**Background**

Our company records people's hand and arm movements to teach robots everyday tasks. An operator wears an arm and glove controller, and a robot copies the movement at a bench. We build our own rigs and need a humanoid upper body for them: two arms with hands and a head, on a stand.

**Goals**
- Seven driven axes in each arm and sixteen separately driven motions in each hand.
- Reach from shoulder to fingertip of at least 650 mm.
- Carry 0.2 kg in the palm with the arm stretched out level.
- Raise the arm 110° forward and 60° sideways, and bend the elbow 95°.
- Every arm axis moves at 120°/s or more without load.
- Every driven axis reports its position.
- The head turns 40° each way, nods, and carries our stereo USB camera (board 66 x 18 mm).
- A lower arm with its hand can be exchanged without cutting or soldering a lead.

**Constraints**
- 20 robots a year. Parts and bought items should cost under 4,000 euros a robot.
- At most 12 kg, and at most 1,200 mm from the bench to the top of the head. Open, hanging hands must clear the bench.
- It bolts to a plain bench top with M6 bolts.
- Each workplace has a 12 V, 30 A supply, a 6 V, 15 A supply, a stop button for both, and a computer with USB.
- Indoor use at 10 to 30 °C.
- The maker is a small prototype workshop. It has no budget for moulds or dies, and one fitter assembles each robot with hand tools and a bench press.

The designer's answer:

**What a stretched arm asks**

The worst load is a level, straight arm with 0.2 kg in the palm. I allow 0.40 kg for the upper arm at 0.14 m from the shoulder, 0.60 kg for forearm and wrist at 0.40 m, and 0.35 kg for the hand at 0.62 m. That makes 0.51 kg m, or 5.0 N m. The payload adds 0.2 x 9.81 x 0.616 = 1.2 N m. So the shoulder sees about 6.2 N m, and the elbow about 2.6.

The obvious answer is a motor with a strain wave reducer in each joint. Fourteen of those at even 300 euros would use up the whole 4,000. I take bus servos instead, with driver, gears and position sensor in one case. A large one (2.8 N m lasting, 8.3 at stall) drives shoulder pitch. Medium ones (1.57 and 4.9 N m, 450°/s) drive the other six axes.

Shoulder yaw needs 5.9 N m at 70°, which stalls a bare medium servo. A second large one would give 2.8 N m lasting. A medium servo behind a pinion of 13 teeth and a sector of 38 gives 1.57 x 2.92 x 0.92 = 4.2 lasting and 13.2 at stall, so I gear it. The speed falls to 450 / 2.92 = 154°/s; a ratio above 3.75 would miss the 120°/s. At stall the tooth force is 4.9 / 0.013 = 377 N. With module 2, a width of 17 mm and a form factor of about 2.7, that is 30 MPa at the root. Printed PETG and sintered PA12 break at about 45 to 50, so the life of the teeth is to be tested.

**Stand and proportions**

The upper arm is 275 mm, elbow to wrist 242, and the two wrist axes lie 22 apart. The middle fingertip is then 734 mm from the shoulder. With the shoulder axis 746 above the bench, a hanging hand clears it by 12.

One central post would need its socket under the room for the boards, and a single clamp would resist all twisting. I use two stainless tubes, 54 mm across with a 1.2 mm wall, 186 mm apart. A push of 100 N at shoulder height gives 34 N m in each, over a section modulus of 2,570 mm³: 13 MPa. Each tube also carries the supply and USB leads of its own side.

The pitch servos lie on their axis inside the shoulder housings. With shoulders 390 mm apart, their backs stop 49.5 mm from the middle, and the four bus adapters stand on a carrier between them.

**Shells that carry the load**

A metal skeleton under covers would cost both mass and money. Instead, split shells close round the servos and are the structure. At 20 a year a mould never pays, so most of the large pieces are filament prints, usually split on the limb's middle plane and printed with that face down. Most are PLA. PLA softens at about 55 to 60 °C, so the pieces round the hard-worked shoulder and elbow servos are PETG, and each shoulder housing has a 30 mm fan.

The small hand and wrist pieces have closed cord ways and undercut pockets that a filament printer would fill with supports. They are sintered in PA12, as are the forearm's servo rack and the mask. The pin holes are reamed, and so are the bearing seats in palms and fingers.

A roll joint must not hang the limb on the servo's centre screw. Its hub runs in a 40 x 52 x 7 ring bearing and is locked there by a snap ring. A groove in a print would be pulled across its layers, so the hubs are milled from acetal plate. I estimate 14 MPa under the groove with a level arm and 31 with the hand blocked, against about 65 for acetal. That is still to be tested.

**A wrist and hand on cords**

Two medium servos at the wrist would load shoulder and elbow at a longer lever. They sit in the forearm and pull 0.8 mm cords from spools of 10 mm radius. The lever is 13 mm for pitch and 14.5 for yaw. With a fifth lost to friction, pitch gets 1.57 x 1.3 x 0.8 = 1.6 N m lasting, and hand and payload ask about 0.55.

Sixteen micro servos for the fingers fit neither in the palm alone nor sensibly in the forearm alone, since every tendon would then have to cross the wrist. I put eight in the palm, two for each finger: pulling together they bend the knuckle, against each other they spread it. The other eight lie in the forearm and drive the four curls and the thumb through PTFE tubes. The last finger joint follows the curl by a crossed cord, and a spring along the back of the hand straightens each digit.

A spool with the line at 4.3 mm radius takes up 22.5 mm in the servo's 300°. The knuckle needs 90° at an 11 mm lever plus 30° of spread, from end to end, at 5.7 mm: together 20.3 mm.

**Head**

A servo in the head housing turns the head. A second one in the mask rolls its pinion round a wheel on that housing at 2:1 to nod. The camera sits in the brow.

**Leads**

The arm's leads leave the chest in a free loop and enter the shoulder at a turret on the yaw axis. They cross each roll joint through an arc slot in its hub, which sweeps 98° to each side for at most 80° of travel. Each 12 V servo of the arms has its own fuse; the two in the head share one. The lower arm's leads part behind a panel with two screws on the upper arm.

At lasting torque the 12 V side draws 2 x (2.7 + 6 x 1.3 + 0.07) + 0.9 = 22 A, and the hands 32 x 0.33 = 10.6 A at 6 V.

**Order of building**

The hand is built first, on the bench press, with an anvil behind every bearing that takes a pin. The posts go into the feet, the chest halves are clamped on, the boards slide in and the shoulders are lowered into the chest. The arms are then built on link by link, and chest cap, neck and head close the top.

**Check against the brief**

- **Axes:** met, with seven in each arm and sixteen motions in each hand.
- **Reach:** met, 734 mm.
- **Payload:** missed as a lasting load. By torque the arm carries it in short reaches only, on estimated masses and an estimated rating of the large servo. Stall torque exceeds the need at every arm axis, but pitch, yaw, roll and elbow all work above their lasting torque. With the payload, the pitch servo can hold a straight arm only to about 27° from hanging (2.8 / 6.2). The controller has to lower the arm before the servos cut out. At 60° sideways yaw needs 6.2 x 0.87 = 5.4 N m against 4.2 lasting, and with the elbow bent roll needs up to 2.6 against 1.57; how long they may hold that has to be worked out before release. A straight, level arm loads only pitch and elbow of these four, and before release both need a gear stage that lets them hold it and still reach 120°/s. Pitch can be geared 3:1 at most (360 / 120), for 2.8 x 3 x 0.92 = 7.7 N m lasting, so the room in its housing and the weight of the arm with the elbow's gears must be checked first. The hand's grip on the payload is to be tested.
- **Travel:** 130°, 70° and 110° by design. The lead loops are to be tested at both ends.
- **Speed:** met, slowest at yaw with 154°/s by rating, until pitch gets its gears.
- **Position:** met, since every servo reports. Shoulder yaw and elbow also have a sensor at the joint. Pitch will need one with its gears, as its servo then makes more than one turn. At wrist and fingers, cord stretch is not seen.
- **Head:** met, 45° each way, with nod and camera.
- **Exchange of the lower arm:** met, all its leads unplug. The elbow bearing is bonded to the lower arm's axle and sits outside a lip in the upper arm's outer shell, so that shell comes off with the lower arm and is exchanged with it.
- **Mass:** the first estimate is 8.5 kg, and adding up pieces and wires gives about 10. Met on paper, to be weighed with the new gears.
- **Height and bench clearance:** met, 1,055 mm and 12 mm. The clearance is small.
- **Bench fixing:** met, holes for four M6 bolts in each foot.
- **Supplies:** met at lasting torque, 22 of 30 A and 10.6 of 15 A. The short reaches above that torque draw more and are to be tested. All stalled at once, the arms would draw 2 x (7.9 + 6 x 4.2) = 66 A and the hands 32 x 1 = 32 A. That is too much, so torque limits that keep within both supplies must first be set in the servos.
- **Temperature:** to be tested in a long session at 30 °C.
- **Cost:** not costed; a priced parts list has to be set against the 4,000 euros before release. Bus servos, printed structure and the absence of moulds serve it.
- **Making:** no piece needs a mould or die. That one fitter manages with hand tools and the press is to be shown on the first robot.

Other weak spots: no joint has a brake, so the arms sink when the stop button is pressed. Before release, the workplace needs a guard round the arms' reach that is opened only while both arms hang, so that no arm comes down on someone's hand when the power goes or a servo cuts out. This need is missed so far: the guard's size, its fixing at the bench and a lock that stays shut without power have to be worked out with the buyer. The model still lacks both this guard and the gear stages for pitch and elbow. A free finger spreads only weakly, because the spring limits what its two servos can pull against each other. Those 0.012 to 0.027 N m have to be compared with the finger's weight and friction, and the spring made stronger if they fall short.

design.py (build123d, millimetres) builds the pieces and their assembly, and ends with product, the parts list, where each made piece names the folder of its shop programs. Its other words: bodies: what moves as one, the first standing still; joins: how the copies of a body hold; joints: a tree, each at 0 in the pose drawn; flexible: thin and springy; stops: copies that meet at the end of a range; couples: gears, screws, belts and cables; cables: drawn only; order: each copy with the way it comes from, and how far; show: about six seconds of the product at work; stands: false if it is held, hung or bolted down; mounted: what a wall, door or bench holds; yearly: how many are made in a year; spec: the ratings, loads, sizes and flows of such a product; drives: what moves each axis; tools: tool points with their payload; harnesses: wires and cables with their ends, holds and runs, cut to length. Part 1 of 5:

FILE: design.py
"""HOPE humanoid upper body: two printed 7-axis arms with 16-drive tendon hands, and a head, on two posts."""

import math
from bisect import bisect_left
from collections import defaultdict
from functools import cache
from itertools import accumulate

from build123d import *


# The robot faces +y. Arm pieces are drawn for the left arm: X runs along the limb, Y to its back, Z outward.
BOTH = (-1, 1)

# Skeleton
SHOULDER_Z = 746  # the open fingers of a hanging arm clear the table by 12
SHOULDER_X = 195
UPPER_ARM = 275  # shoulder centre to elbow axis
ELBOW_AHEAD = 18  # of the middle of upper arm and forearm
FOREARM = 242  # elbow axis to wrist pitch axis
WRIST_GAP = 22  # wrist pitch axis to wrist yaw axis

TRAVEL = {"shoulder pitch": (-30, 130), "shoulder yaw": (0, 70), "shoulder roll": (-70, 70), "elbow": (0, 110),
          "forearm roll": (-80, 80), "wrist pitch": (-45, 45), "wrist yaw": (-20, 20),
          "spread": (-15, 15), "knuckle": (0, 90), "curl": (0, 90), "tip": (0, 68),
          "thumb swing": (0, 80), "thumb base": (0, 75), "thumb middle": (0, 75), "thumb tip": (0, 80),
          "head pan": (-45, 45), "head nod": (-10, 20)}
POSE = {"left": {"shoulder pitch": 54, "shoulder yaw": 18, "shoulder roll": -31, "elbow": 14, "forearm roll": 12,
                 "wrist pitch": -5, "wrist yaw": 12,
                 "index": (14, 21, 24), "middle": (14, 13, 18), "ring": (12, 29, 18), "little": (11, 28, 12),
                 "thumb": (78, 45, 20, 20)},
        "right": {"shoulder pitch": 33, "shoulder yaw": 18, "shoulder roll": -13, "elbow": 2, "forearm roll": 25,
                  "wrist pitch": -22, "wrist yaw": 12,
                  "index": (-6, 10, 17), "middle": (-2, 15, 20), "ring": (2, 17, 38), "little": (6, 17, 38),
                  "thumb": (49, 16, 25, 15)}}

# Fits
PLAY = 0.2  # a side, in servo pockets
GAP = 0.5  # between prints that turn on each other
TIGHT = 0.05  # on the diameter, where pins, bearings and splines are pressed into prints
BOND = 0.15  # on the diameter, where a bearing is set with epoxy on an as-printed journal: it takes up the printer's scatter
LEAD_IN = 0.4
WALL = 2.5

# Screws: diameter, clearance hole, pilot hole, room for the head
SMALL = (2.2, 2.5, 1.7, 4.8)
LARGE = (2.9, 3.3, 2.3, 6.2)
SCREW_L, SHORT_SCREW_L, LONG_SCREW_L, LEG_SCREW_L = 9.5, 6.5, 19, 32
SCREW_SEAT = 3  # plastic under a head
M3_HOLE, M3_HEAD_ROOM, M3_NUT_TRAP = 3.4, 6.2, 5.7
HORN_HOLE = 3.2  # a close fit, so that the four screws of a horn share the torque

# Ball bearings: bore, outside, width
FINGER_BEARING = (3, 7, 3)  # 683
WRIST_BEARING = (3, 10, 4)  # 623
HINGE_BEARING = (15, 24, 5)  # 6802
NECK_BEARING = (30, 42, 7)  # 6806
ROLL_BEARING = (40, 52, 7)  # 6808
PITCH_BEARING = (60, 78, 10)  # 6812

# Medium bus servo, 45.22 x 24.72 x 35: the horn's face is z = 0, the tail points along +X
SERVO_NOSE, SERVO_TAIL, SERVO_W = 10.11, 35.11, 24.72
SERVO_TOP, SERVO_FRONT, SERVO_BACK, SERVO_BOTTOM = -3.5, -6, -35.5, -38.5
SERVO_CORNER = 3
SERVO_SOCKET = (13.5, 5.4)  # two Molex SPOX sockets in the back
SERVO_HOLES, SERVO_THREAD = [(x, s * 10.25) for x in (8.3, 32.75) for s in BOTH], 4.5  # four M2 in the back, and their depth
HORN_D, HORN_T, HORN_CIRCLE, HORN_PILOT, SPLINE_D = 20, 3, 14, 6, 5.9
HORN_GRIP = 5  # plastic under the horn screws

# Large bus servo, 62 x 34 x 47, drawn the same way
BIG_NOSE, BIG_TAIL, BIG_W, BIG_FRONT, BIG_BACK = 17, 45, 34, -4.5, -51.5
BIG_HORN_D, BIG_HORN_T, BIG_HORN_CIRCLE, BIG_SPLINE_D = 30, 4, 22, 7.6
BIG_LEAD = (10, 0)  # where its lead leaves the back

# Micro bus servo, 23 x 12 x 25, standing on z = 0, and its spool
MICRO_NOSE, MICRO_TAIL, MICRO_W = 6, 17, 12
MICRO_SHOULDER, MICRO_BOSS, MICRO_H, MICRO_SPLINE = 19, 22, 25, 3.9
MICRO_SOCKET = 6  # Molex PicoBlade socket in the bottom
SPLINE_TEETH, CROSS_HORN = 20, (5.5, 12, 3, 1)  # the horn's hub, and span, width and thickness of its arms
SPOOL_D, SPOOL_DRUM, SPOOL_Z, SPOOL_H = 12.4, 8, 22.3, 4.1  # the servo's 300 degrees wind up 22.5 mm
TENDON_D, CORD_D, TUBE_D = 0.6, 0.8, 2  # braided polyethylene line, and PTFE tube
TENDON_HOLE, TUBE_SOCKET = 1.2, 2.1
SPOOL_R = (SPOOL_DRUM + TENDON_D) / 2
SPOOL_FLANGE, SPOOL_GROOVE_W = 0.8, 1.5  # the dead turn and the working turn lie side by side on the drum
SPOOL_GROOVE, SPOOL_TOP = SPOOL_Z + SPOOL_FLANGE + SPOOL_GROOVE_W / 2, SPOOL_Z + SPOOL_H
SWING_DISC_H, SWING_STEP = 3.7, 12  # the second groove of the thumb's swing loop: each notch takes up 0.9 mm
SWING_GROOVE = SPOOL_TOP + SWING_DISC_H - SPOOL_FLANGE - SPOOL_GROOVE_W / 2

# Joint angle sensor on the servo bus: a can standing on z = 0, with a Molex SPOX socket in its side and a 6 mm D shaft
SENSOR_D, SENSOR_H, SENSOR_SEAT, SENSOR_SOCKET = 22, 8, 1.5, (9, 4.5)
SENSOR_SHAFT, SENSOR_FLAT, SENSOR_END = 6, 1.5, 14

# Stand
POST_X, POST_D, POST_WALL = 93, 53.975, 1.2  # 2 1/8 inch tube
FOOT_D, FOOT_H, FOOT_FLOOR = 126, 66, 12
FOOT_BOLTS, FOOT_BOLT_HOLE = 100, 6.6  # four M6 into the table
FOOT_POCKET, FOOT_POCKET_ARC = [(33, 0), (58, 0), (58, 47), (45.5, 60), (33, 47)], 56  # two gabled hollows in the underside
FOOT_CLAMP = (38, 44, 12)  # y and z of the clamp screw, and half its grip

# Chest, from the point between the shoulders. Socket rows: z, reach from the post (gusset toward the middle, cap toward the side), half depth, fullness
POST_TOP = -72
POST_L = SHOULDER_Z + POST_TOP - FOOT_FLOOR
GUSSET_ROWS = [(-173, 31, 41, 2.2), (-168, 34, 44, 2.2), (-140, 39, 44, 2.5), (-116, 49, 44, 2.9), (-92, 63, 44, 3.4), (-66, 83, 44, 4.5),
               (-52.5, 97, 44, 5.5)]
SOCKET_CAP_ROWS = [(-173, 30, 41, 2.1), (-168, 33, 44, 2.1), (-140, 33, 44, 2.1), (-100, 33, 44, 2.1), (-66, 33, 44, 2.1),
                   (-58, 32, 43, 2.1), (-52.5, 28, 38, 2.1)]
SOCKET_SCREWS = [(s * 34.5, -165 + 24 * k) for s in BOTH for k in range(5)]
SOCKET_GRIP = 6
CHEST_X, CHEST_Y, CHEST_LOW = 54, 45, -60
CHEST_ROOM = (35, 39, -46)  # half width, half depth and floor of the board room
CHEST_DUCT = [(-104, -57), (-104, POST_TOP), (-62, POST_TOP), (-62, -104), (-16, -52), (-16, -40), (-44, -40), (-52, -57)]
LEAD_EXIT = (-86, -61)  # in the back of each socket
CHEST_CAP_ROWS = [(s * x, -y, y, -z, z, 2.2) for s in BOTH for x, y, z in [(54, 39, 43), (50, 44, 49), (42, 45, 51), (32, 45, 49),
                                                                           (22, 45, 43), (8, 45, 42.5)][::-s]]
CAP_SEAM = 2.6  # the rebate round the foot of the cap
CHEST_SCREWS = [(s * 46, t * 33) for s in BOTH for t in BOTH]
# Bus adapters: length, width, height on the carrier, and the places of their plugs
BOARD_T, BOARD_X, BOARD_HOLE = 1.6, 5, 2.7
ADAPTERS = {"arm": (70, 34, -27), "hand": (56, 30, 7)}
ADAPTER_PLUGS = {"arm": {"J1": (14, -12.5), "J2": (-31, -3), "J3": (21.3, 12.3), "J4": (7.8, 12.3), "J5": (-5, 11.5), "J6": (-15, 12)},
                 "hand": {"J1": (22.5, -7), "J2": (-24, -1), "J3": (3.5, 9.3)}}
ADAPTER_HOLES = {bus: [(s * (length / 2 - 3.5), s * (width / 2 - 3.5)) for s in BOTH] for bus, (length, width, _) in ADAPTERS.items()}
ADAPTER_RESTS = {"arm": [(-24, 14), (26, -14.5), (1.5, 3)], "hand": [(-15.2, 13), (15.2, -13)]}  # take the push of the plugs
CARRIER_T = 3

# Bridge bracket and neck, as y and z
NECK_PIVOT, LUG_R, LUG_X = (-66, 10), 19, (28, 50)
BRACKET_LOW, BRACKET_TOP, BRACKET_T = -42, -9, 8
BRACKET_SCREWS, BRACKET_SEAT = [(s * 41, z) for s in BOTH for z in (-18, -34)], -77
NECK_GAP, NECK_W = 8, 19
NECK_OUTLINE = [(-80, 19), (-52, 60), (-35, 90), (-21, 117), (-18, 117), (-18, 126), (9, 126), (8, 104), (9, 80), (14, 63), (23, 49),
                (23, 47), (8, 47), (-14, 44), (-50, 26), (-52, 4)]
LATTICE = [[(19, 49), (-12, 46), (-42, 33), (-62, 29)], [(7, 80), (-18, 71), (-45, 60)], [(6, 100), (-11, 95), (-29, 89)],
           [(6, 121), (-15, 114)]]
STRUT = 2.6
NECK_TOP_OUTLINE = [(-24, 117), (-24, 132), (-19, 147), (-21, 156), (-16.8, 156), (12, 138), (9, 126), (-18, 126), (-18, 117)]
NECK_NOTCH = [(0, 126), (0, 131), (7, 131), (7, 126)]  # in both sides of the neck top
NECK_SCREWS = [(s * (NECK_GAP + NECK_W) / 2, 121.5) for s in BOTH]

# Head: the housing is drawn from the foot of the leaning pan axis
HEAD_AT, HEAD_LEAN = (5, 162), 32
HEAD_D, HEAD_H, PAN_HORN_Z = 58, 62, 22
NOD_AT, NOD_FORK = (69, 60), (8, 16)  # half widths of the mask's tongue and of the housing's fork
NOD_MODULE, NOD_PINION, NOD_WHEEL, NOD_GEAR_X, NOD_GEAR_W = 2, 13, 26, -24, 13  # the pinion rolls round a wheel on the housing
NOD_RATIO, NOD_CENTRES, NOD_TURN = NOD_WHEEL / NOD_PINION, NOD_MODULE * (NOD_PINION + NOD_WHEEL) / 2, 140
HEAD_EYE = (33, -2)  # the lug to which the head's lead is tied
HEAD_HOLES = (25, (-80, -26))  # radius and angles of two holes in the underside
HEAD_SCREWS = [(-23, 17), (-18, 52), (34, 13)]
# Mask rows, from the point between the shoulders: z, half width, y of the widest line, y of the front
MASK_ROWS = [(92, 12, 98, 110), (96, 20, 92, 120), (104, 29, 84, 127), (119, 43, 68, 131), (139, 57, 55, 135), (152, 61, 54, 143),
             (169, 64, 58, 156),
             (185, 66, 62, 161), (201, 66, 68, 158), (216, 67, 72, 165), (232, 67, 78, 168), (255, 63, 85, 168), (276, 56, 90, 157),
             (296, 39, 94, 132), (307, 15, 96, 109)]
# Nose, lips and eye hollows: x, z, spread across, spread upward, height
FACE = [(0, 172, 12, 11, 19), (0, 194, 9, 16, 12), (0, 144, 22, 5, 7), (0, 131, 19, 5, 7), (-30, 205, 15, 10, -7), (30, 205, 15, 10, -7)]
MASK_RIM = [(95, 315), (94, 297), (91, 280), (85, 253), (73, 219), (55, 176), (38, 132), (64, 109), (87, 96.5), (87, 90)]
MASK_WALL, MASK_RIB_X, MASK_SHELF = 2.2, 13, 223
TEMPLE_BLOCK, TEMPLE_HOLE = (-58, -38, 76, 100, 232, 247), (84, 236)
CAMERA_Z, CAMERA_FRONT, CAMERA_BLOCK = 244, 171, (82, 33)
CAMERA_BOARD, CAMERA_BASE = (66, 18), 50

# Shoulder housing, left
HOUSING_END = 43.5 - SHOULDER_X
HOUSING_ROWS = [(HOUSING_END, -51, 51, -51, 51, 2), (-134, -51, 51, -51.5, 51, 2), (-108, -49, 49, -52, 48, 2.1),
                (-85, -44, 44, -52, 41, 2.2),
                (-70, -38, 38, -52, 35, 2.4), (-61, -30, 30, -52, 29, 2.7), (-CHEST_X - GAP, -28, 28, -52, 27, 3)]
HOUSING_NECK, HOUSING_FLANGE = 22, 26  # half widths, inside the chest
HOUSING_BOLTS = [(-43, s * 23.6, 5) for s in BOTH]  # hold the arm on the chest, with the cap on or off
HOUSING_SCREWS = [(-130, 44.7), (-130, -44.7), (-74, 26)]
FAN_AT, FAN_S, FAN_T, FAN_BORE, FAN_HUB, FAN_HOLES = (-105, -51.1, 4), 30, 10, 27.6, 16, 24
GUARD_S, GUARD_T, GUARD_SCREWS = 39, 4, [(s * 16.6, t * 16.6) for s in BOTH for t in BOTH]

# Yoke, from the shoulder centre; its rows run along Z, the pitch axis
YOKE_ROWS = [(-43, -51, 51, -51, 51, 2), (-33, -49.5, 49.5, -50, 50, 2.2), (-22, -46, 46, -48.5, 48.5, 2.7),
             (-12, -43, 43, -47.5, 47.5, 3.1), (4, -41, 41, -47, 47, 3.3)]
YOKE_EDGE = [(-60, -17), (-23, -17), (-17, 0), (17, 0), (25, -28), (36, -40), (60, -40)]
YOKE_CHEEK, YOKE_BOSS = 38.5, (36, 48)
YOKE_COLLAR, PITCH_BEARING_Z, DRUM_END, PITCH_HORN_Z = (80, -67), -81, -89, -94
YOKE_SCREWS = [(-32, -36), (-25, -54), (25, -54)]
YOKE_TEETH, SECOND_SEAM = (-40, -32, -24), 7  # the halves part at the first row of teeth; the second row is a groove
DRUM_SCREWS = (25.5, (-95, 0, 95))
DOG_W, DOG_H, DOG_TURN = 11, 5, 135  # two tapered dogs key the pitch hub to the drum: 3 MPa at stall
TURRET = [(22, 50), (19, 56), (16, 59)]  # radius and top of each step
TURRET_ROOM = [(0, 40), (17, 40), (17, 46), (15, 50), (15, 53), (12.5, 55.5), (0, 55.5)]
TURRET_ENTRY = (245, 52)  # angle and height of the leads' slot
YAW_SENSOR_TURN = 280  # where its socket points
OUTRIGGER_REACH, OUTRIGGER_Y = 28.5, (40, 66, 74)  # to the post; its foot, and the plate's faces
OUTRIGGER_TURN = {"left": 48, "right": -19}  # the right post stands as far in as the yoke's cheek lets it
MODULE, PINION_TEETH, SECTOR_TEETH, GEAR_Y, BACKLASH = 2, 13, 38, (-31, -14), 0.2  # 30 MPa at the roots when the servo stalls
PRESSURE_ANGLE, PROFILE_SHIFT, GEAR_W = 25, 0.25, GEAR_Y[1] - GEAR_Y[0]
YAW_RATIO = SECTOR_TEETH / PINION_TEETH
YAW_CENTRES = MODULE * (PINION_TEETH + SECTOR_TEETH) / 2

# Roll joints, the same at shoulder and forearm, from their seam
SEAM_R, ROLL_HORN, ROLL_NECK, HUB_FLANGE, HUB_END = 38.5, 2, (69, 12), (64, 54, 15), 19
NECK_CLAMP = 30.2  # a screw at each side of the bearing draws the halves of the neck shut on it
HUB_SLOT = (11.3, 17, 98)  # radii and half angle of the leads' slot
HUB_BORE, HUB_COLLAR = 2 * HUB_SLOT[1] + 0.6, ROLL_BEARING[0] + 3.5
# A snap ring without lugs locks the hub in its bearing on the servo's side: its groove's diameter, its width and thickness
SNAP_RING, SNAP_GROOVE_W, HUB_SKIRT = (38.5, 2.3, 1.5), 1.6, 2.8

# Shoulder shell, from the shoulder centre
SHOULDER_SEAM = 62
SHOULDER_ROWS = [(-38.5, -11, 11, -5, 5, 2.4), (-36, -21, 21, -13.5, 13.5, 2.5), (-28, -31, 31, -26, 26, 2.6),
                 (-15, -36, 36, -35.3, 35.5, 2.8), (0, -37, 37, -38.5, 40, 2.8),
                 (20, -37.5, 37.5, -38.5, 43, 2.6), (42, -38.3, 38.3, -38.5, 42, 2.2), (SHOULDER_SEAM, -SEAM_R, SEAM_R, -SEAM_R, SEAM_R, 2)]
SHOULDER_SCREWS = [(-24, 14), (-6, 29), (18, 31), (24, -27), (52, -27)]
LEAF_EDGES = [(-35, -15, 15), (-17, -19, 19), (5, -21, 21), (30, -17, 17), (48, -9, 9), (59, -2, 2)]  # the raised deltoid
LEAF_RISE, LEAF_SEAM = 0.8, -18.5
CHEEK_DISH = (20, 42, 31)  # the flat round the turret: radii, and its floor
YAW_BEARING_Y, YAW_SEAT = 32, 5.6
# The 12 V trunk passes over this board, under the hollow axle
SHOULDER_BOARD, SHOULDER_BOARD_AT = (36, 25), (2, -22, 0)
SHOULDER_BOARD_HOLES, SHOULDER_BOARD_RESTS = [(14.5, s * 9.4) for s in BOTH], [(-16.5, 0)]

# Upper arm, from the shoulder centre
UPPER_ROWS = [(SHOULDER_SEAM + GAP, -SEAM_R, SEAM_R, -SEAM_R, SEAM_R, 2), (100, -41, 40, -38, 38, 2.2), (140, -39, 45, -37, 37, 2.3),
              (180, -30, 43, -34, 34, 2.4),
              (220, -25, 38, -31, 31, 2.7), (245, -26, 33, -31, 31, 3.2), (263, -30, 31, -31, 31, 4)]
UPPER_SCREWS = [(79.5, -33.5), (79.5, 33.5), (150, -31.5), (150, 39.5), (228, -20), (228, 31)]
PANEL_EDGES = [(61, -28, 14), (90, -30, 18), (130, -29, 21), (170, -22, 20), (210, -18, 15), (246, -17, 9)]  # x, front edge, back edge
PANEL_T, PANEL_LEAN, PANEL_RIB = 2, 1, (87, 95, 4.5)  # the rib under the screws: from, to, depth
PANEL_SCREWS = [((91, -20, 31.7), 27), ((91, 5.7, 35.5), -7)]  # seat and tilt
# The seam round the inner side, and the short flute beside it: x and z on the middle plane, from which they slope out square to the skin
INNER_SEAMS = [[(SHOULDER_SEAM + 2, -2.5), (120, 4), (180, 1.5), (240, -6)], [(96, -13.5), (120, -9), (142, -6.5)]]
SEAM_GROOVE = (1.2, 0.4, 30)  # radius, depth and slope: grooves in one shell
UPPER_TIES = [(120, 0, -10.5), (208, 0, -10.5)]
# The leads of the lower arm part behind the panel: the hand's plug pair lies on a saddle, and a board fuses each 12 V lead
HAND_PLUG, PLUG_SADDLE = (173, -6, -8.5), -13.6
UPPER_BOARD, UPPER_BOARD_AT = (36, 30), (152, 17, -17)
UPPER_BOARD_HOLES, UPPER_BOARD_RESTS = [(-12, s * 11) for s in BOTH], [(15, 0)]
UPPER_OUTLET_X, OUTLET_PEGS = 7.5, (5.82, 8.35)  # a Molex Micro-Fit header, and its two pegs
ELBOW_R, ELBOW_CHEEK = 24, (24.5, 31.5)

# Elbow link, from the elbow axis
ELBOW_SEAM = 56
ELBOW_ROWS = [(-20, -6, 26, -17, 17, 3.5), (-15, -14, 39, -22, 22, 4.5), (0, -20, 48, -23.5, 23.5, 4.2), (20, -21, 54, -30, 30, 2.9),
              (40, -20.5, 56.5, -37, 37, 2.2),
              (ELBOW_SEAM, ELBOW_AHEAD - SEAM_R, ELBOW_AHEAD + SEAM_R, -SEAM_R, SEAM_R, 2)]
ELBOW_SCREWS = [(-17, 5), (16.5, -15.5), (20, 45), (47, 47)]
ELBOW_RIDGE, ELBOW_RIDGE_RISE = [(12, 14), (14, -2), (45, -2), (45, 30), (37, 39)], 1.4  # the raised shield below the outer cheek
SHIELD_SCREW = ((42, -6.5, 26.5), 38)  # seat and tilt of the screw at the shield's front corner
ELBOW_LEADS = (11.2, 20.5)  # the layer in which the leads cross the axis
ELBOW_LEGS, ELBOW_BRIDGE_TURN, ELBOW_BRIDGE_Z = 18.5, 15, (52, 59)  # the outrigger bridges the outer cheek
ELBOW_LEG_W, ELBOW_RING = 16, (20.5, 3.5)  # the ring on the cheek that locates its legs: inner radius and height
ELBOW_SENSOR_TURN, SENSOR_NOTCH = 255, (228, -19)  # where its socket points, and where its lead passes beside the panel

# Forearm, from the elbow axis. Rows of a skin: x, y from, y to, z from, z to, fullness (2 is an ellipse)
FOREARM_END = 225
FOREARM_ROWS = [(ELBOW_SEAM + GAP, -SEAM_R, SEAM_R, -SEAM_R, SEAM_R, 2), (78, -37, 37, -37, 37, 2.3), (104, -34, 34, -34, 34, 2.9),
                (155, -29, 29, -29, 29, 3.4), (195, -27.5, 27.5, -26.5, 26.5, 4), (FOREARM_END, -27.5, 27.5, -26, 26, 4)]
FOREARM_WALL = 2
# Windows and the two long slots: middle, tilt, length, width
FOREARM_WINDOWS = [((159, 0, 28), 0, 20, 19), *[row for s in BOTH for row in (((98, s * 21, 29), -s * 32, 20, 17.5),
                                                                              ((203, s * 13, 25), 0, 18, 12),
                                                                              ((183, s * 22.5, 22.5), -s * 45, 62, 3))]]
FOREARM_INSERT = (134, 0, 30.2)  # beside the middle window
FOREARM_SCREWS = [(x, s * y) for x, y in ((72.5, 32.5), (140, 27)) for s in BOTH]
RACK_Z, RACK_TOP, RACK_WALL, RACK_FLOOR, EAR_T = -14, -1, 1.5, 2, 4
RACK_EARS = [(x, s * y, z) for x, y, z in ((130, 18.5, RACK_Z), (80, 31.4, RACK_TOP - EAR_T)) for s in BOTH]
# The wrist servos are screwed to a floor and butt on a high wall. Two rails lead the pull of their cords on to the fork
BOX_TOP, BOX_END, BOX_FLOOR = 9.8, 127.3, 3
RAIL_PLAN = [(125, 21.1), (199, 22.7), (223, 22.7), (223, 24.5), (199, 24.5), (145, 23.5), (135, 23.5), (125, 26)]
RAIL_RISE, RAIL_SECTION = (165, 185), [(22.7, -RACK_Z), (24.5, -RACK_Z), (25, 8)]  # toward the fork they grow to its height
RACK_POST, RACK_POST_TOP = 219, 22
COMB_X, COMB_STEP, COMB_FRONT = 222.5, 224, 227  # the wall in which the guide tubes begin
COMB_OUTLINE = [(24.4, RACK_Z), (24.4, -RACK_Z), (21.3, 19.8)]
CORD_Z, YAW_CORD_Y, PITCH_CORD_Y, PITCH_CORD_Z = 16, 5.8, 19.7, 17.6  # its holes for the yaw cords and the upper pitch cord
RETURN_LANE, RETURN_SLANT = 11.8, 24  # where the thumb's second swing tendon enters it
SHEAVE_AT, SHEAVE_D, SHEAVE_W, SHEAVE_BORE = (225.5, 11), 8.5, 2.6, 3.03  # turns the lower pitch cord down to its drum
SHEAVE_R, SHEAVE_GROOVE = 3.7, 1
CHEEK_ROOT = 217  # from here on the fork's cheeks lie in notches of the shells
FOREARM_MICROS = [(131.5 + 24.6 * k, s * (7.8 + 2.9 * k)) for s in BOTH for k in range(4)]
KEEPERS = [(x, s * y) for x, y in ((142, 7), (171.5, 9.6), (191, 13.2), (220.3, 16)) for s in BOTH]  # hold them down, between the cords
FOREARM_BOARD, FOREARM_BOARD_AT = (62, 16.4), (179, 0, RACK_Z - 2)  # shares out the hand's bus, under the rack
FOREARM_BOARD_HOLES, FOREARM_PADS, FOREARM_PAD_Y = [(-12, 0), (21.5, 0)], (-5, 1.5, 8, 14.5), 6.1
WRIST_SERVO = (89, 15, 18.5)  # horn centres, at plus and minus y
WRIST_SPOOL_D, WRIST_SPOOL_R, WRIST_FLANGE, WRIST_GROOVE = 22.4, 10, 0.8, 1.3
TENSION_STEP, TENSION_TURN = 7.5, 15  # each notch of the tension disc takes up 1.3 mm of cord

# Wrist, from its pitch axis
WRIST_CHEEK = (21, 27.5)  # inner and outer face
CROSS_IN, CROSS_OUT, CROSS_TOP = 13.5, 18.9, 17  # faces of the side walls
CROSS_LOW, CROSS_HIGH = 16, 22  # faces of the plates
CROSS_OUTLINE = [(6, 11), (2, 13), (2, CROSS_OUT), (6.5, CROSS_OUT), (9, 24), (16, 24), (30, 18)]
CROSS_SCREWS = [(6, s * 16.2) for s in BOTH]
CROSS_INSERTS = [(25, s * 14) for s in BOTH]
PITCH_LEVER = 13  # the pitch cord lies on a drum of the cross
# The yaw cords bend in eyes on the pitch axis and meet the palm's horns squarely, so that their loop keeps its length
YAW_EYE, YAW_HORN, YAW_LEVER = 10.2, (-3.6, 14), 14.5
# Each horn points along its cord, whose eye lies round a steel pin in a slot of the tip
YAW_HORN_R, YAW_HORN_ROOT, YAW_HORN_Z, YAW_HORN_SLOT = 3.2, ((12, 17.6), 6), (-3, 5), (0.4, 1.6)

# Palm, from the wrist yaw axis
PALM_ROWS = [(3, -33, 31, -17, 13, 3), (12, -39, 39, -22, 18, 3.6), (26, -42, 42, -23, 21, 4.6), (55, -42, 42, -23, 21, 4.6),
             (74, -42, 42, -23, 19, 4.6), (92, -41, 41, -20, 15, 4.6)]
PALM_WALL = 1.6
PALM_FRONT = 77
PALM_SLAB = (-2, 9.2)
PALM_SERVO_Z = 8  # the servos hang from here, spools toward the palm
PALM_COLUMNS = (-27, -9, 9, 27)
PALM_SPOOLS = (26.2, 61.8)
PALM_BOARD, PALM_BOARD_T, PALM_BOARD_Z = (16, 68), 1, 11.3  # lies across the springs, and feeds the palm's servos
PALM_BOARD_HOLES, PALM_PEG, PALM_PAD_X = [(0, s * 31.2) for s in BOTH], 2, 5
LUG = (9.2, 15.5)  # faces of the two wrist lugs
SPRING_LANES = {"thumb": -36, "index": -18, "middle": 0, "ring": 18, "little": 36}
# Wound with 1.4 N of initial tension and short hooks: 2.4 N open, 6.7 N in the fist, with 700 MPa in the coils and 1350 in the hooks.
# The fist draws 19.8 mm of cord, and the lane has 24 before the hook, so the knot stays clear of its end
SPRING_D, SPRING_WIRE, SPRING_COILS, SPRING_FREE, SPRING_FITTED = 5, 0.5, 32, 23, 27.5
LANE_START, LANE_END, LANE_W, SPRING_Z, SPRING_HOOK = 19.3, 73, 5.8, 7.7, 2.2
BACK_SCREWS = [(71.3, -11.8), (71.3, 11.8), (15, 29)]  # between the guide tubes
PALM_SCREWS = [(74, -20), (74, 20), (16, 23)]
PALM_SCREW_Z = -18
FLUTES = [(-13, -20), (0, 0), (13, 20)]  # valleys on the back of the hand: y at the wrist and at the knuckles
FLUTE_W, FLUTE_DEPTH = 4, 2.6

# Fingers: where each spread axis stands on the palm
FINGERS = {"index": (84, -30), "middle": (87, -10), "ring": (85, 10), "little": (84, 30)}
THUMB_AT, THUMB_REST = (10, -33, -21), 15  # swing axis; angle of the flat thumb below the palm's plane
THUMB_CUP = (-23.4, -21.3)  # in which the thumb's five guide tubes end
KNUCKLE = 13  # spread axis to bend axis
FINGER_LINKS, THUMB_LINKS = (45, 28, 22), (45, 32, 26)
FINGER_W, FORK_W, TONGUE_W = 15, 7, 6.4
FORK_R, TONGUE_R, FORK_DEPTH = 6.8, 6.2, 8
# The spring's cord opens a finger over a large pulley at the knuckle and small ones beyond. The curl tendon crosses the knuckle over
# the back of a hub, so it opens the knuckle too: the two knuckle tendons stay taut, and alone set knuckle and spread.
KNUCKLE_PULLEY, KNUCKLE_HUB, PULLEY_R, PALM_WAY, TENDON_WAY = 7, 2.8, 3.2, 4.4, 1.6
CURL_SLANT = [(7, 0, 0.6), (20, 0, -4.2)]  # takes the curl tendon back to the palm side
# A bar across each tendon groove: the tendon that bends the joint runs outside it, those that only pass run inside
KNUCKLE_BAR, JOINT_BAR, BAR_D = (-3, -5.8), (-2.5, -4.9), 1.6
HEEL, BAND, SIDE_KNOT = (5.8, 5.6), (4, 0.7), 5.5  # half width and height of the heel that stops a joint when straight; band on the back
KNUCKLE_EYE, SWING_HOLE, KNOT = (5, 8.5), (6.2, -5.5), 14  # tendon holes of the knuckle block; where a tendon ends in a segment
# Mean lever of each joint's tendon: on the palm side a tendon lifts off the joint as it bends
LEVERS = {"knuckle": 11, "spread": 5.7, "curl": 7.3, "thumb base": 8.3, "thumb middle": 7.3, "thumb tip": 7.3, "thumb swing": 6.1}
PIN_D, FINGER_PIN_L, WRIST_PIN_L = 3, 14, 10
TIP_INSERT = (8, 3.6)  # back from the tip; height of its seat
TIP_RATIO, CROSSING = 0.75, [(11, 0, 3), (19, 0, -4.1)]  # the last joint follows the curl by a crossed cord


# ---------------------------------------------------------------- features

SKETCH_ON = {"x": Plane.YZ, "y": Plane.XZ, "z": Plane.XY}
ALONG = {"x": (1, 0, 0), "y": (0, 1, 0), "z": (0, 0, 1)}


def cut(*tools):
    add(list(tools), mode=Mode.SUBTRACT)


def seat(at, z_dir, x_dir=None):
    """A place with its Z along z_dir."""
    return Location(Plane(at, x_dir=x_dir, z_dir=z_dir))


def level(axis, height):
    return Plane(Vector(ALONG[axis]) * height, SKETCH_ON[axis].x_dir, SKETCH_ON[axis].z_dir)


def block(x0, x1, y0, y1, z0, z1):
    return Solid.make_box(abs(x1 - x0), abs(y1 - y0), abs(z1 - z0), Plane((min(x0, x1), min(y0, y1), min(z0, z1))))


def rod(d, start, end):
    way = Vector(end) - Vector(start)
    return Solid.make_cylinder(d / 2, way.length, Plane(start, z_dir=way))


def disc(axis, d, a, b, at=(0, 0)):
    """A cylinder along an axis from a to b; at holds the other two coordinates."""
    start = level(axis, a).from_local_coords(tuple(at))
    return rod(d, start, start + Vector(ALONG[axis]) * (b - a))


def prism(axis, outline, a, b, radius=0):
    """An outline in the other two coordinates, with round corners, extruded from a to b."""
    with BuildPart() as part:
        with BuildSketch(level(axis, min(a, b))) as sketch:
            Polygon(*outline, align=None)
            if radius:
                fillet(sketch.vertices(), radius)
        extrude(amount=abs(b - a), dir=ALONG[axis])
    return part.part


def pad(axis, u0, u1, v0, v1, a, b, radius):
    return prism(axis, [(u0, v0), (u1, v0), (u1, v1), (u0, v1)], a, b, radius)


def lobe(axis, p, r, q, s, a, b):
    """Two circles, of radius r at p and s at q, with their tangents, extruded from a to b."""
    heading, opening = math.atan2(q[1] - p[1], q[0] - p[0]), math.acos((r - s) / math.dist(p, q))
    on = lambda c, radius, turn: (c[0] + radius * math.cos(heading + turn), c[1] + radius * math.sin(heading + turn))
    with BuildPart() as part:
        with BuildSketch(level(axis, min(a, b))):
            with BuildLine():
                ThreePointArc(on(p, r, opening), on(p, r, math.pi), on(p, r, -opening))
                Line(on(p, r, -opening), on(q, s, -opening))
                ThreePointArc(on(q, s, -opening), on(q, s, 0), on(q, s, opening))
                Line(on(q, s, opening), on(p, r, opening))
            make_face()
        extrude(amount=abs(b - a), dir=ALONG[axis])
    return part.part


def turned(axis, profile):
    """A profile of (radius, place along the axis), revolved."""
    plane = {"x": Plane.YX, "y": Plane.XY, "z": Plane.XZ}[axis].rotated(tuple(40 * v for v in ALONG[axis]))
    with BuildPart() as part:
        with BuildSketch(plane):
            Polygon(*profile, align=None)
        revolve(axis=Axis((0, 0, 0), ALONG[axis]))
    return part.part


def polar(radius, degrees):
    return radius * math.cos(math.radians(degrees)), radius * math.sin(math.radians(degrees))


def hexagon(axis, flats, a, b, at=(0, 0)):
    corners = [polar(flats / math.sqrt(3), 30 + 60 * k) for k in range(6)]
    return prism(axis, [(at[0] + u, at[1] + v) for u, v in corners], a, b)


def mirrored_outline(half):
    return half + [(u, -v) for u, v in reversed(half)]


def between(rows, x):
    """The row at x, on curves that pass through the given rows and never overshoot them."""
    rates = [[(v - u) / (b[0] - a[0]) for u, v in zip(a, b)] for a, b in zip(rows, rows[1:])]
    slopes = [rates[0], *([2 * p * q / (p + q) if p * q > 0 else 0 for p, q in zip(a, b)] for a, b in zip(rates, rates[1:])), rates[-1]]
    k = max([0] + [i for i in range(len(rows) - 1) if rows[i][0] <= x])
    h = rows[k + 1][0] - rows[k][0]
    t = (x - rows[k][0]) / h
    return [(1 + 2 * t) * (1 - t) ** 2 * a + t * (1 - t) ** 2 * h * p + t * t * (3 - 2 * t) * b + t * t * (t - 1) * h * q
            for a, b, p, q in zip(rows[k], rows[k + 1], slopes[k], slopes[k + 1])]


def section(axis, place, u0, u1, v0, v1, fullness, relief):
    points, count = [], 56 if relief else 24
    for k in range(count):
        c, s = polar(1, 225 + 360 * k / count)
        reach = (abs(c) ** fullness + abs(s) ** fullness) ** (-1 / fullness)
        points.append(level(axis, place).from_local_coords(((u0 + u1 + (u1 - u0) * reach * c) / 2, (v0 + v1 + (v1 - v0) * reach * s) / 2)))
    return Wire([Edge.make_spline([relief(p) for p in points] if relief else points, periodic=True, parameters=list(range(count + 1)))])


def skin(rows, wall=0, axis="x", ends=(-1, 1), relief=None):
    """A smooth solid lofted through rows; with a wall, the room inside it, whose two ends are moved by ends."""
    if wall:
        near = [(rows[max(k - 1, 0)], rows[min(k + 1, len(rows) - 1)]) for k in range(len(rows))]
        rows = [[r[0], *(r[i] + (wall if i % 2 else -wall) * math.hypot(1, (b[i] - a[i]) / (b[0] - a[0])) for i in range(1, 5)), r[5]]
                for r, (a, b) in zip(rows, near)]
        rows[0][0] += ends[0]
        rows[-1][0] += ends[1]
    fine = [between(rows, rows[0][0] + (rows[-1][0] - rows[0][0]) * k / 1000) for k in range(1001)]
    run = [0, *accumulate(math.hypot(b[0] - a[0], sum(abs(v - u) for u, v in zip(a[1:5], b[1:5])) / 4) for a, b in zip(fine, fine[1:]))]
    count = min(max(round(run[-1] / 7), 8), 18)  # sections at even steps along the surface
    return Solid.make_loft([section(axis, *fine[min(bisect_left(run, run[-1] * k / count), 1000)], relief) for k in range(count + 1)])


def half(whole, axis, side):
    """What lies on one side of the middle plane."""
    with BuildPart() as part:
        add(whole)
        cut(pad(axis, -500, 500, -500, 500, 0, -side * 500, 0))
    return part.part


def other_hand(piece):
    with BuildPart() as part:
        mirror(piece, about=Plane.XZ)
    return part.part


def screw_hole(place, size, grip=SCREW_SEAT, length=SCREW_L, above=60):
    """For a thread-forming screw whose head bears at place: room for the driver, clearance through the grip, then the pilot."""
    _, clear, pilot, head = (d / 2 for d in size)
    steps = [(0, above), (head, above), (head, 0), (clear, 0), (clear, -grip - 0.1), (pilot, -grip - 0.6), (pilot, -length - 1),
             (0, -length - 1)]
    return place * turned("z", steps)


def rim_relief(x, y, size, a, b):
    """Takes off the thin rim where a sunk screw hole comes out of the steep side of a limb."""
    return block(x - 0.42 * size[3], x + 0.42 * size[3], y, 2 * y, a, b)


def bore(place, d, depth):
    """A blind hole down from place, with a lead-in."""
    r = d / 2
    return place * turned("z", [(0, 0.1), (r + LEAD_IN, 0.1), (r, 0.1 - LEAD_IN), (r, -depth), (0, -depth)])


def stub(place, d, length):
    """A spigot standing on place, with a lead-in."""
    r = d / 2
    return place * turned("z", [(0, -0.5), (r, -0.5), (r, length - LEAD_IN), (r - LEAD_IN, length), (0, length)])


def horn_points(circle=HORN_CIRCLE):
    return [polar(circle / 2, 45 + 90 * k) for k in range(4)]


def horn_holes(place, circle=HORN_CIRCLE, grip=HORN_GRIP, above=30):
    """Pilot, four screw holes and room for their heads, over a horn whose face lies at place."""
    holes = [disc("z", HORN_HOLE, -1, grip + 1, p) for p in horn_points(circle)]
    return [place * tool for tool in (*holes, bore(Rot(180, 0, 0), HORN_PILOT + PLAY, grip + 1),
                                      disc("z", circle + M3_HEAD_ROOM + 0.6, grip, grip + above))]


def servo_room(place, extra=0, side_play=0, z=(SERVO_BACK - PLAY, SERVO_TOP + PLAY)):
    """The pocket of a medium servo; with extra, the block round it."""
    x, y = PLAY + extra, SERVO_W / 2 + side_play + extra
    return place * pad("z", -SERVO_NOSE - x, SERVO_TAIL + x, -y, y, z[0] - extra, z[1] + extra, SERVO_CORNER - 0.5 + extra)


def servo_cradle(place):
    """A block round a roll servo, whose tail spreads into the shell."""
    return [servo_room(place, 2), place * prism("z", mirrored_outline([(22, SERVO_W / 2), (60, 36)]), SERVO_BACK - PLAY - 2, SERVO_TOP)]


def web(axis, at, d, toward):
    """A screw boss that runs out into the wall."""
    u, v, _ = Vector(at) + Vector(toward).normalized() * 30
    return lobe(axis, at, d / 2, (u, v), d / 2, -60, 60)


def servo_pocket(place, side_play=0, end_play=PLAY):
    """The same, stepped to the case, for two halves that close on its sides or on its faces."""
    return [servo_room(place, side_play=side_play, z=(SERVO_BACK - end_play, SERVO_FRONT + end_play)),
            place * block(-7.8, SERVO_TAIL - 0.5, -7.8, 7.8, SERVO_BACK, SERVO_TOP + PLAY),
            place * block(-4, SERVO_TAIL - 3.6, -9.3, 9.3, SERVO_BOTTOM - PLAY, SERVO_FRONT - 1)]


def micro_room(place):
    """The pocket of a micro servo, and the window under its socket."""
    y = MICRO_W / 2 + PLAY
    return [place * block(-MICRO_NOSE - PLAY, MICRO_TAIL + PLAY, -y, y, 0, MICRO_H),
            place * block(-MICRO_NOSE + 2, MICRO_TAIL - 2, 1.5 - y, y - 1.5, -3, 1)]


def gear(module, teeth, count, first, width, shift=0):
    """Involute teeth from z = 0 to width: a whole wheel, or a sector of count teeth from the angle first."""
    pitch, pressure = module * teeth / 2, math.radians(PRESSURE_ANGLE)
    base, root, tip = pitch * math.cos(pressure), pitch + (shift - 1.25) * module, pitch + (shift + 1) * module
    thicker = shift * module * math.tan(pressure) - BACKLASH / 4
    involute = lambda r: math.degrees(math.tan(math.acos(base / r)) - math.acos(base / r))
    flank = lambda r: 90 / teeth + math.degrees(thicker / pitch) + involute(pitch) - involute(max(r, base))
    radii = [root + (tip - root) * k / 5 for k in range(6)]
    middles = [first + 360 * k / teeth for k in range(count + 1)]
    with BuildPart() as part:
        with BuildSketch():
            with BuildLine():
                for middle, following in zip(middles, middles[1:]):
                    up, down = ([polar(r, middle + s * flank(r)) for r in radii] for s in BOTH)
                    Spline(*up)
                    Line(up[-1], down[-1])
                    Spline(*down[::-1])
                    Line(down[0], polar(root, following - flank(root)))
                if count < teeth:
                    Polyline(polar(root, middles[-1] - flank(root)), (0, 0), polar(root, first - flank(root)))
            make_face()
        extrude(amount=width, dir=(0, 0, 1))
    return part.part


def tie_bridge(place, height):
    """An arch that stands on a wall, under the leads that are tied to it at place."""
    return place * (block(-3, 3, -3, 3, -height, -1.6) - block(-1.7, 1.7, -4, 4, -5.6, -3.6))


def tie_bar(place, length):
    """A bar that stands out from a wall along X, under the leads that are tied to it at place."""
    return place * block(-length, 2.5, -1.5, 1.5, -4, -1.6)


def board_posts(place, holes, rests):
    """Posts from a shell's wall up to a board at place: thick ones for its screws, thin ones that take the push of its plugs."""
    return [place * disc("z", d, -25, 0, p) for d, points in ((5.5, holes), (3, rests)) for p in points]


def board_pilots(place, holes):
    return [place * disc("z", SMALL[2], -SHORT_SCREW_L + GAP, 0, p) for p in holes]


# ---------------------------------------------------------------- bought parts

def ring(inside, outside, width):
    with BuildPart() as part:
        with BuildSketch():
            Circle(outside / 2)
            Circle(inside / 2, mode=Mode.SUBTRACT)
        extrude(amount=width)
    return part.part


def make_inner_ring(size):
    d, outside, width = size
    return ring(d, d + 0.32 * (outside - d), width)


def make_outer_ring(size):
    d, outside, width = size
    return ring(d + 0.32 * (outside - d) + 0.1, outside, width)


def make_screw(d, length, head_d, head_h, key=0, pointed=False):
    """A screw with a hexagon socket for that key, or else a cross recess."""
    with BuildPart() as part:
        Cylinder(head_d / 2, head_h, align=(Align.CENTER, Align.CENTER, Align.MIN))
        chamfer(part.edges().sort_by(Axis.Z)[-1], 0.1 * d if head_h >= d else 0.42 * head_h)
        taper, tip = (0.8 * d, 0.1 * d) if pointed else (0.12 * d, 0.38 * d)
        add(turned("z", [(0, 0), (d / 2, 0), (d / 2, taper - length), (tip, -length), (0, -length)]))
        if key:
            cut(hexagon("z", key, 0.45 * head_h, head_h))
        else:
            cut(*[Rot(0, 0, turn) * block(-0.45 * d, 0.45 * d, -0.11 * d, 0.11 * d, 0.45 * head_h, head_h) for turn in (0, 90)])
    return part.part


def make_tapping_screw(size, length):
    return make_screw(size[0], length, 1.9 * size[0], 0.83 * size[0], pointed=True)


def make_nut(d, flats, height, collar=0):
    with BuildPart() as part:
        add([hexagon("z", flats, 0, height), disc("z", flats - 0.5, 0, height + collar)])
        Hole(d / 2)
    return part.part


def make_pin(length):
    with BuildPart() as part:
        Cylinder(PIN_D / 2, length, align=(Align.CENTER, Align.CENTER, Align.MIN))
        chamfer(part.edges().filter_by(GeomType.CIRCLE), 0.3)
    return part.part


def make_snap_ring():
    d, width, thickness = SNAP_RING
    with BuildPart() as part:
        add(ring(d, d + 2 * width, thickness))
        cut(block(0, d, -2, 2, 0, thickness))
    return part.part


def spox_sockets(x, y, back):
    return [block(x - 2.05, x + 2.05, s * y - 5.05, s * y + 5.05, back - 1, back + 4.6) for s in BOTH]

def make_servo_case():
    with BuildPart() as part:
        add(pad("z", -SERVO_NOSE, SERVO_TAIL, -SERVO_W / 2, SERVO_W / 2, SERVO_BACK, SERVO_FRONT, SERVO_CORNER))
        add(pad("z", 11, SERVO_TAIL - 1, -7.5, 7.5, SERVO_FRONT, SERVO_TOP, 2))  # gear cover
        add(disc("z", 14, SERVO_FRONT, SERVO_TOP))
        add(pad("z", 19, SERVO_TAIL - 4, -9, 9, SERVO_BOTTOM, SERVO_BACK, 2))  # motor cover
        add(disc("z", 6, SERVO_BOTTOM, SERVO_BACK))  # idler stub
        cut(disc("z", SPLINE_D + 0.1, -10, 0), *spox_sockets(*SERVO_SOCKET, SERVO_BACK))
        cut(*[disc("z", 2, SERVO_BACK, SERVO_BACK + SERVO_THREAD, p) for p in SERVO_HOLES])
    return part.part


def make_horn(d, thickness, circle, spline):
    """Output spline with the aluminium horn and centre screw that come with the servo."""
    with BuildPart() as part:
        add(turned("z", [(0, 2), (HORN_PILOT / 2 - 0.5, 2), (HORN_PILOT / 2, 1.5), (HORN_PILOT / 2, 0), (d / 2, 0), (d / 2, -thickness),
                         (spline / 2, -thickness), (spline / 2, -9.9), (0, -9.9)]))
        with Locations(*horn_points(circle)):
            Hole(1.5)
    return part.part


def make_large_servo_case():
    with BuildPart() as part:
        add(pad("z", -BIG_NOSE, BIG_TAIL, -BIG_W / 2, BIG_W / 2, BIG_BACK, BIG_FRONT, 5))
        cut(disc("z", BIG_SPLINE_D + 0.1, -10, 0))
    return part.part


def make_micro_servo_case():
    with BuildPart() as part:
        add(block(-MICRO_NOSE, MICRO_TAIL, -MICRO_W / 2, MICRO_W / 2, 0, MICRO_SHOULDER))
        add(disc("z", MICRO_W - 1, MICRO_SHOULDER, MICRO_BOSS))
        cut(disc("z", MICRO_SPLINE + 0.1, MICRO_SHOULDER - 2, MICRO_H), block(MICRO_SOCKET - 1.7, MICRO_SOCKET + 1.7, -2.65, 2.65, -1, 2.9))
    return part.part


def micro_spline(low):
    return prism("z", [polar(MICRO_SPLINE / 2 - 0.2 * (k % 2), 180 * k / SPLINE_TEETH) for k in range(2 * SPLINE_TEETH)], low, MICRO_H)


def make_micro_servo_spline():
    with BuildPart() as part:
        add([disc("z", MICRO_SPLINE + 0.04, MICRO_SHOULDER - 1.9, MICRO_BOSS), micro_spline(MICRO_BOSS)])
        cut(disc("z", 2, MICRO_H - 4, MICRO_H))
    return part.part


def horn_arms(play=0):
    _, span, width, thickness = CROSS_HORN
    x, y, top = span / 2 + 10 * play, width / 2 + play, SPOOL_TOP
    return [Rot(0, 0, turn) * pad("z", -x, x, -y, y, top - thickness, top, 0.6) for turn in (0, 90)]


def make_cross_horn():
    with BuildPart() as part:
        add([disc("z", CROSS_HORN[0], SPOOL_Z, SPOOL_TOP), *horn_arms()])
        cut(micro_spline(SPOOL_Z), disc("z", 2.2, SPOOL_Z, SPOOL_TOP))
    return part.part


def make_sensor_can():
    x, z = SENSOR_SOCKET
    with BuildPart() as part:
        Cylinder(SENSOR_D / 2, SENSOR_H, align=(Align.CENTER, Align.CENTER, Align.MIN))
        chamfer(part.edges().filter_by(GeomType.CIRCLE), 0.4)
        cut(disc("z", SENSOR_SHAFT + 0.1, 1, SENSOR_H), block(x - 4.6, SENSOR_D, -5.05, 5.05, z - 2.05, z + 2.05))
    return part.part


def d_shaft(a, b, less=0):
    return disc("z", SENSOR_SHAFT - less, a, b) - block(SENSOR_FLAT - less / 2, 5, -5, 5, a - 1, b + 1)


def make_sensor_shaft():
    with BuildPart() as part:
        add([disc("z", SENSOR_SHAFT, 1.1, SENSOR_H), d_shaft(SENSOR_H, SENSOR_END)])
        chamfer(part.edges().group_by(Axis.Z)[-1], LEAD_IN)
    return part.part


def sensor_seat(place):
    return bore(place * Pos(0, 0, SENSOR_SEAT), SENSOR_D + PLAY, SENSOR_SEAT)


def make_return_spring():
    return ring(SPRING_D - 2 * SPRING_WIRE, SPRING_D, SPRING_FITTED)


def make_insert(d, length):
    with BuildPart() as part:
        add(disc("z", d + 1, -length, 0))
        Hole(d / 2)
    return part.part


def make_fan_frame():
    with BuildPart() as part:
        with BuildSketch():
            RectangleRounded(FAN_S, FAN_S, 2.5)
            Circle(FAN_BORE / 2, mode=Mode.SUBTRACT)
            with GridLocations(FAN_HOLES, FAN_HOLES, 2, 2):
                Circle(1.6, mode=Mode.SUBTRACT)
        extrude(amount=FAN_T)
        add([disc("z", FAN_HUB, 0, 1.8), *[Rot(0, 0, 120 * k) * block(0, FAN_BORE / 2 + 0.3, -1.5, 1.5, 0, 1.8) for k in range(3)]])
        add(disc("z", 4, 0, 7))
    return part.part


def make_fan_rotor():
    with BuildPart() as part:
        add(disc("z", FAN_HUB, 2.2, FAN_T - 0.5))
        add([Rot(0, 0, 360 * k / 7) * prism("x", [(-3, 3), (-2, 3), (3, 9), (2, 9)], 7, FAN_BORE / 2 - 0.9) for k in range(7)])
        cut(disc("z", 4.1, 0, 7.1))
    return part.part


def make_camera():
    length, width = CAMERA_BOARD
    with BuildPart() as part:
        add([block(-length / 2, length / 2, -width / 2, width / 2, 0, 1.6), block(-5, 5, -2.5, 2.5, -4, 0)])
        add([disc("z", d, 1.6, h, (s * CAMERA_BASE / 2, 0)) for s in BOTH for d, h in ((14, 8), (12, 13))])
        cut(block(-3.85, 3.85, -1.8, 1.8, -5, -0.9))  # JST ZH socket
    return part.part


# ---------------------------------------------------------------- stand and chest

def make_foot():
    y, z, grip = FOOT_CLAMP
    with BuildPart() as part:
        Cylinder(FOOT_D / 2, FOOT_H, align=(Align.CENTER, Align.CENTER, Align.MIN))
        fillet(part.edges().sort_by(Axis.Z)[-1], 3)
        with Locations((0, 0, FOOT_H)):
            with PolarLocations(FOOT_BOLTS / 2, 4, 45):
                CounterBoreHole(FOOT_BOLT_HOLE / 2, 7, FOOT_H - 14)
        cut(bore(Pos(0, 0, FOOT_H), POST_D, FOOT_H - FOOT_FLOOR), disc("z", POST_D - 8, 0, FOOT_H))
        cut(block(-1, 1, 0, FOOT_D, 0, FOOT_H), block(-17, 17, -FOOT_D, 0, 0, FOOT_FLOOR - 2))  # clamp slit, and the way out for the supply leads
        cut(disc("x", 4.4, -FOOT_D, FOOT_D, (y, z)), disc("x", 8, -FOOT_D, -grip, (y, z)), hexagon("x", 7.2, grip, FOOT_D, (y, z)))
        for turn in (0, 180):
            with BuildSketch(Plane.XZ.rotated((0, 0, turn - FOOT_POCKET_ARC / 2))):
                Polygon(*FOOT_POCKET, align=None)
            revolve(axis=Axis.Z, revolution_arc=FOOT_POCKET_ARC, mode=Mode.SUBTRACT)
    return part.part


def make_post():
    return ring(POST_D - 2 * POST_WALL, POST_D, POST_L)


def socket_skin(rows):
    return skin([(z, -POST_X - x, -POST_X + x, -y, y, n) for z, x, y, n in rows], axis="z")


def socket_features():
    lip = Pos(-POST_X, 0, POST_TOP) * ring(POST_D - 8, POST_D + 6, 2)  # keeps the leads off the post's sawn edge
    tools = [bore(seat((-POST_X, 0, GUSSET_ROWS[0][0]), (0, 0, -1)), POST_D, POST_TOP - GUSSET_ROWS[0][0]),
             prism("y", CHEST_DUCT, -22, 22) - lip]
    return tools + [disc("x", M3_HOLE, -POST_X - 12, -POST_X + 12, p) for p in SOCKET_SCREWS]


def make_socket_cap():
    with BuildPart() as part:
        add(socket_skin(SOCKET_CAP_ROWS))
        cut(block(-POST_X - GAP, 0, -60, 60, -200, 0))
        cut(*socket_features(), *[disc("x", M3_HEAD_ROOM, -150, -POST_X - SOCKET_GRIP, p) for p in SOCKET_SCREWS])
    return part.part


def housing_neck(play=0):
    """The square, flanged neck by which the chest grips a shoulder housing, and the ears for its two bolts."""
    inner, (x, y, z) = -CHEST_ROOM[0] - 2, HOUSING_BOLTS[1]
    return [*[pad("x", -w - play, w + play, -w, w, a - play, inner + play, 6)
              for w, a in ((HOUSING_NECK, -CHEST_X - 2), (HOUSING_FLANGE, inner - 5))],
            block(x - 5 - play, inner + play, -y - 5 - play, y + 5 + play, -HOUSING_FLANGE, z + 25 * play)]


def chest_features():
    x, y, floor = CHEST_ROOM
    necks = [Rot(0, 0, turn) * tool for turn in (0, 180) for tool in housing_neck(PLAY)]
    room = [block(-x, x, -y, y, floor, 0), disc("x", 2 * y, -x, x), pad("x", -17, 17, -17, 17, -CHEST_X, CHEST_X, 4),
            pad("y", -x - 10, x + 10, floor - 2, -33, -18.5, 18.5, 5)]  # the last is for the bend behind the supply plugs
    groove = block(-CARRIER_T / 2, CARRIER_T / 2, -y - 2.2, y + 2.2, floor - 2, 0)
    return [*necks, *room, groove, *[screw_hole(Pos(*p, 8), LARGE, 8, LONG_SCREW_L) for p in CHEST_SCREWS]]


CHEST_TIE = seat((LEAD_EXIT[0] - 1.5, -18, LEAD_EXIT[1] - 0.7), (0, 0, 1), (0, 1, 0))


def make_chest_half():
    with BuildPart() as part:
        add(block(-CHEST_X, 10, -CHEST_Y, CHEST_Y, CHEST_LOW, 0))
        fillet(part.edges().filter_by(Axis.Z).group_by(Axis.X)[0] + part.edges().group_by(Axis.Z)[0].sort_by(Axis.X)[:3], 7)
        add(socket_skin(GUSSET_ROWS))
        cut(block(-200, -POST_X + GAP, -60, 60, -200, 1), block(0, 20, -60, 60, -200, 1))
        cut(*socket_features(), *[hexagon("x", M3_NUT_TRAP, -POST_X + SOCKET_GRIP, 0, p) for p in SOCKET_SCREWS])
        cut(*chest_features(), lobe("y", LEAD_EXIT, 3.5, (-POST_X - 2, LEAD_EXIT[1]), 3.5, -50, 0))
        cut(large_servo_room(2 * PLAY))
        cut(*[disc("y", 5, -CHEST_Y - 1, -CHEST_Y + 10, p) for p in BRACKET_SCREWS[:2]],
            *[disc("z", 5, -HOUSING_FLANGE - 10, 1 - HOUSING_FLANGE, p[:2]) for p in HOUSING_BOLTS])
        add(tie_bar(CHEST_TIE, 10))
    return part.part


def make_chest_cap():
    reach = NECK_GAP / 2 + NECK_W
    with BuildPart() as part:
        add(half(skin(CHEST_CAP_ROWS), "z", 1))
        add(pad("z", -reach, reach, 8, 24, 30, 47, 2))  # the neck's toes rest here
        cut(*chest_features(), pad("z", -3.25, 3.25, -32.5, -19.5, 20, 50, 2))  # the head lead's plug passes this slot
        cut(block(-60, 60, -50, 50, 0, CAP_SEAM) - pad("z", 1.5 - CHEST_X, CHEST_X - 1.5, 1.5 - CHEST_Y, CHEST_Y - 1.5, -1, 5, 8))
    return part.part


BOARD_SEATS = {(side, bus): seat((s * BOARD_X, 0, z), (s, 0, 0), (0, s, 0)) for side, s in zip(POSE, BOTH)
               for bus, (_, _, z) in ADAPTERS.items()}


def make_board_carrier():
    _, y, floor = CHEST_ROOM
    with BuildPart() as part:
        add(prism("x", [(-y - 2, floor - 2), (y + 2, floor - 2), (y + 2, -PLAY), (y - 6, -PLAY), (28, 24), (-28, 24), (6 - y, -PLAY),
                        (-y - 2, -PLAY)], -CARRIER_T / 2, CARRIER_T / 2))
        add([place * disc("z", 5, -BOARD_X, 0, p) for (_, bus), place in BOARD_SEATS.items() for p in ADAPTER_HOLES[bus] + ADAPTER_RESTS[bus]])
        cut(*[place * disc("z", SMALL[2], -2 * BOARD_X, 0, p) for (_, bus), place in BOARD_SEATS.items() for p in ADAPTER_HOLES[bus]])
    return part.part


def bare_board(length, width, thickness, holes, d=BOARD_HOLE):
    with BuildPart() as part:
        with BuildSketch():
            Rectangle(length, width)
            with Locations(*holes):
                Circle(d / 2, mode=Mode.SUBTRACT)
        extrude(amount=thickness)
    return part.part


def make_arm_adapter():
    return bare_board(*ADAPTERS["arm"][:2], BOARD_T, ADAPTER_HOLES["arm"])


def make_hand_adapter():
    return bare_board(*ADAPTERS["hand"][:2], BOARD_T, ADAPTER_HOLES["hand"])


def make_shoulder_board():
    return bare_board(*SHOULDER_BOARD, BOARD_T, SHOULDER_BOARD_HOLES)


def make_upper_arm_board():
    with BuildPart() as part:
        add(bare_board(*UPPER_BOARD, BOARD_T, UPPER_BOARD_HOLES))
        with Locations(*[(UPPER_OUTLET_X + OUTLET_PEGS[0], s * OUTLET_PEGS[1]) for s in BOTH]):
            Hole(1.5)
    return part.part


def make_forearm_board():
    return bare_board(*FOREARM_BOARD, BOARD_T, FOREARM_BOARD_HOLES)


def make_palm_board():
    return bare_board(*PALM_BOARD, PALM_BOARD_T, PALM_BOARD_HOLES, PALM_PEG + PLAY)


def make_bridge_bracket():
    inner, outer = LUG_X
    y, _ = NECK_PIVOT
    with BuildPart() as lug:
        add(lobe("x", NECK_PIVOT, LUG_R, (y + 5, BRACKET_LOW), 14, inner, outer))
        fillet(lug.edges().filter_by(Axis.X, reverse=True), 1.5)
    with BuildPart() as part:
        add([lug.part, Pos(-inner - outer, 0, 0) * lug.part,
             block(-outer - 2, outer + 2, -CHEST_Y - BRACKET_T, -CHEST_Y, BRACKET_LOW, BRACKET_TOP)])
        add([disc("y", 9, BRACKET_SEAT, -CHEST_Y - 1, p) for p in BRACKET_SCREWS])
        add([disc("x", 18, s * (NECK_GAP / 2 + NECK_W), s * inner, NECK_PIVOT) for s in BOTH])
        cut(block(-60, 60, -90, 0, -70, BRACKET_LOW), disc("x", 5.4, -outer, outer, NECK_PIVOT))
        cut(disc("x", 9.5, -outer, 8 - outer, NECK_PIVOT), hexagon("x", 8.2, outer - 10, outer, NECK_PIVOT))
        cut(*[disc("y", d, -95, to, p) for p in BRACKET_SCREWS for d, to in ((4.4, 0), (7.8, BRACKET_SEAT))])
    return part.part


# ---------------------------------------------------------------- neck and head

HEAD_FRAME = Pos(0, *HEAD_AT) * Rot(-HEAD_LEAN, 0, 0)
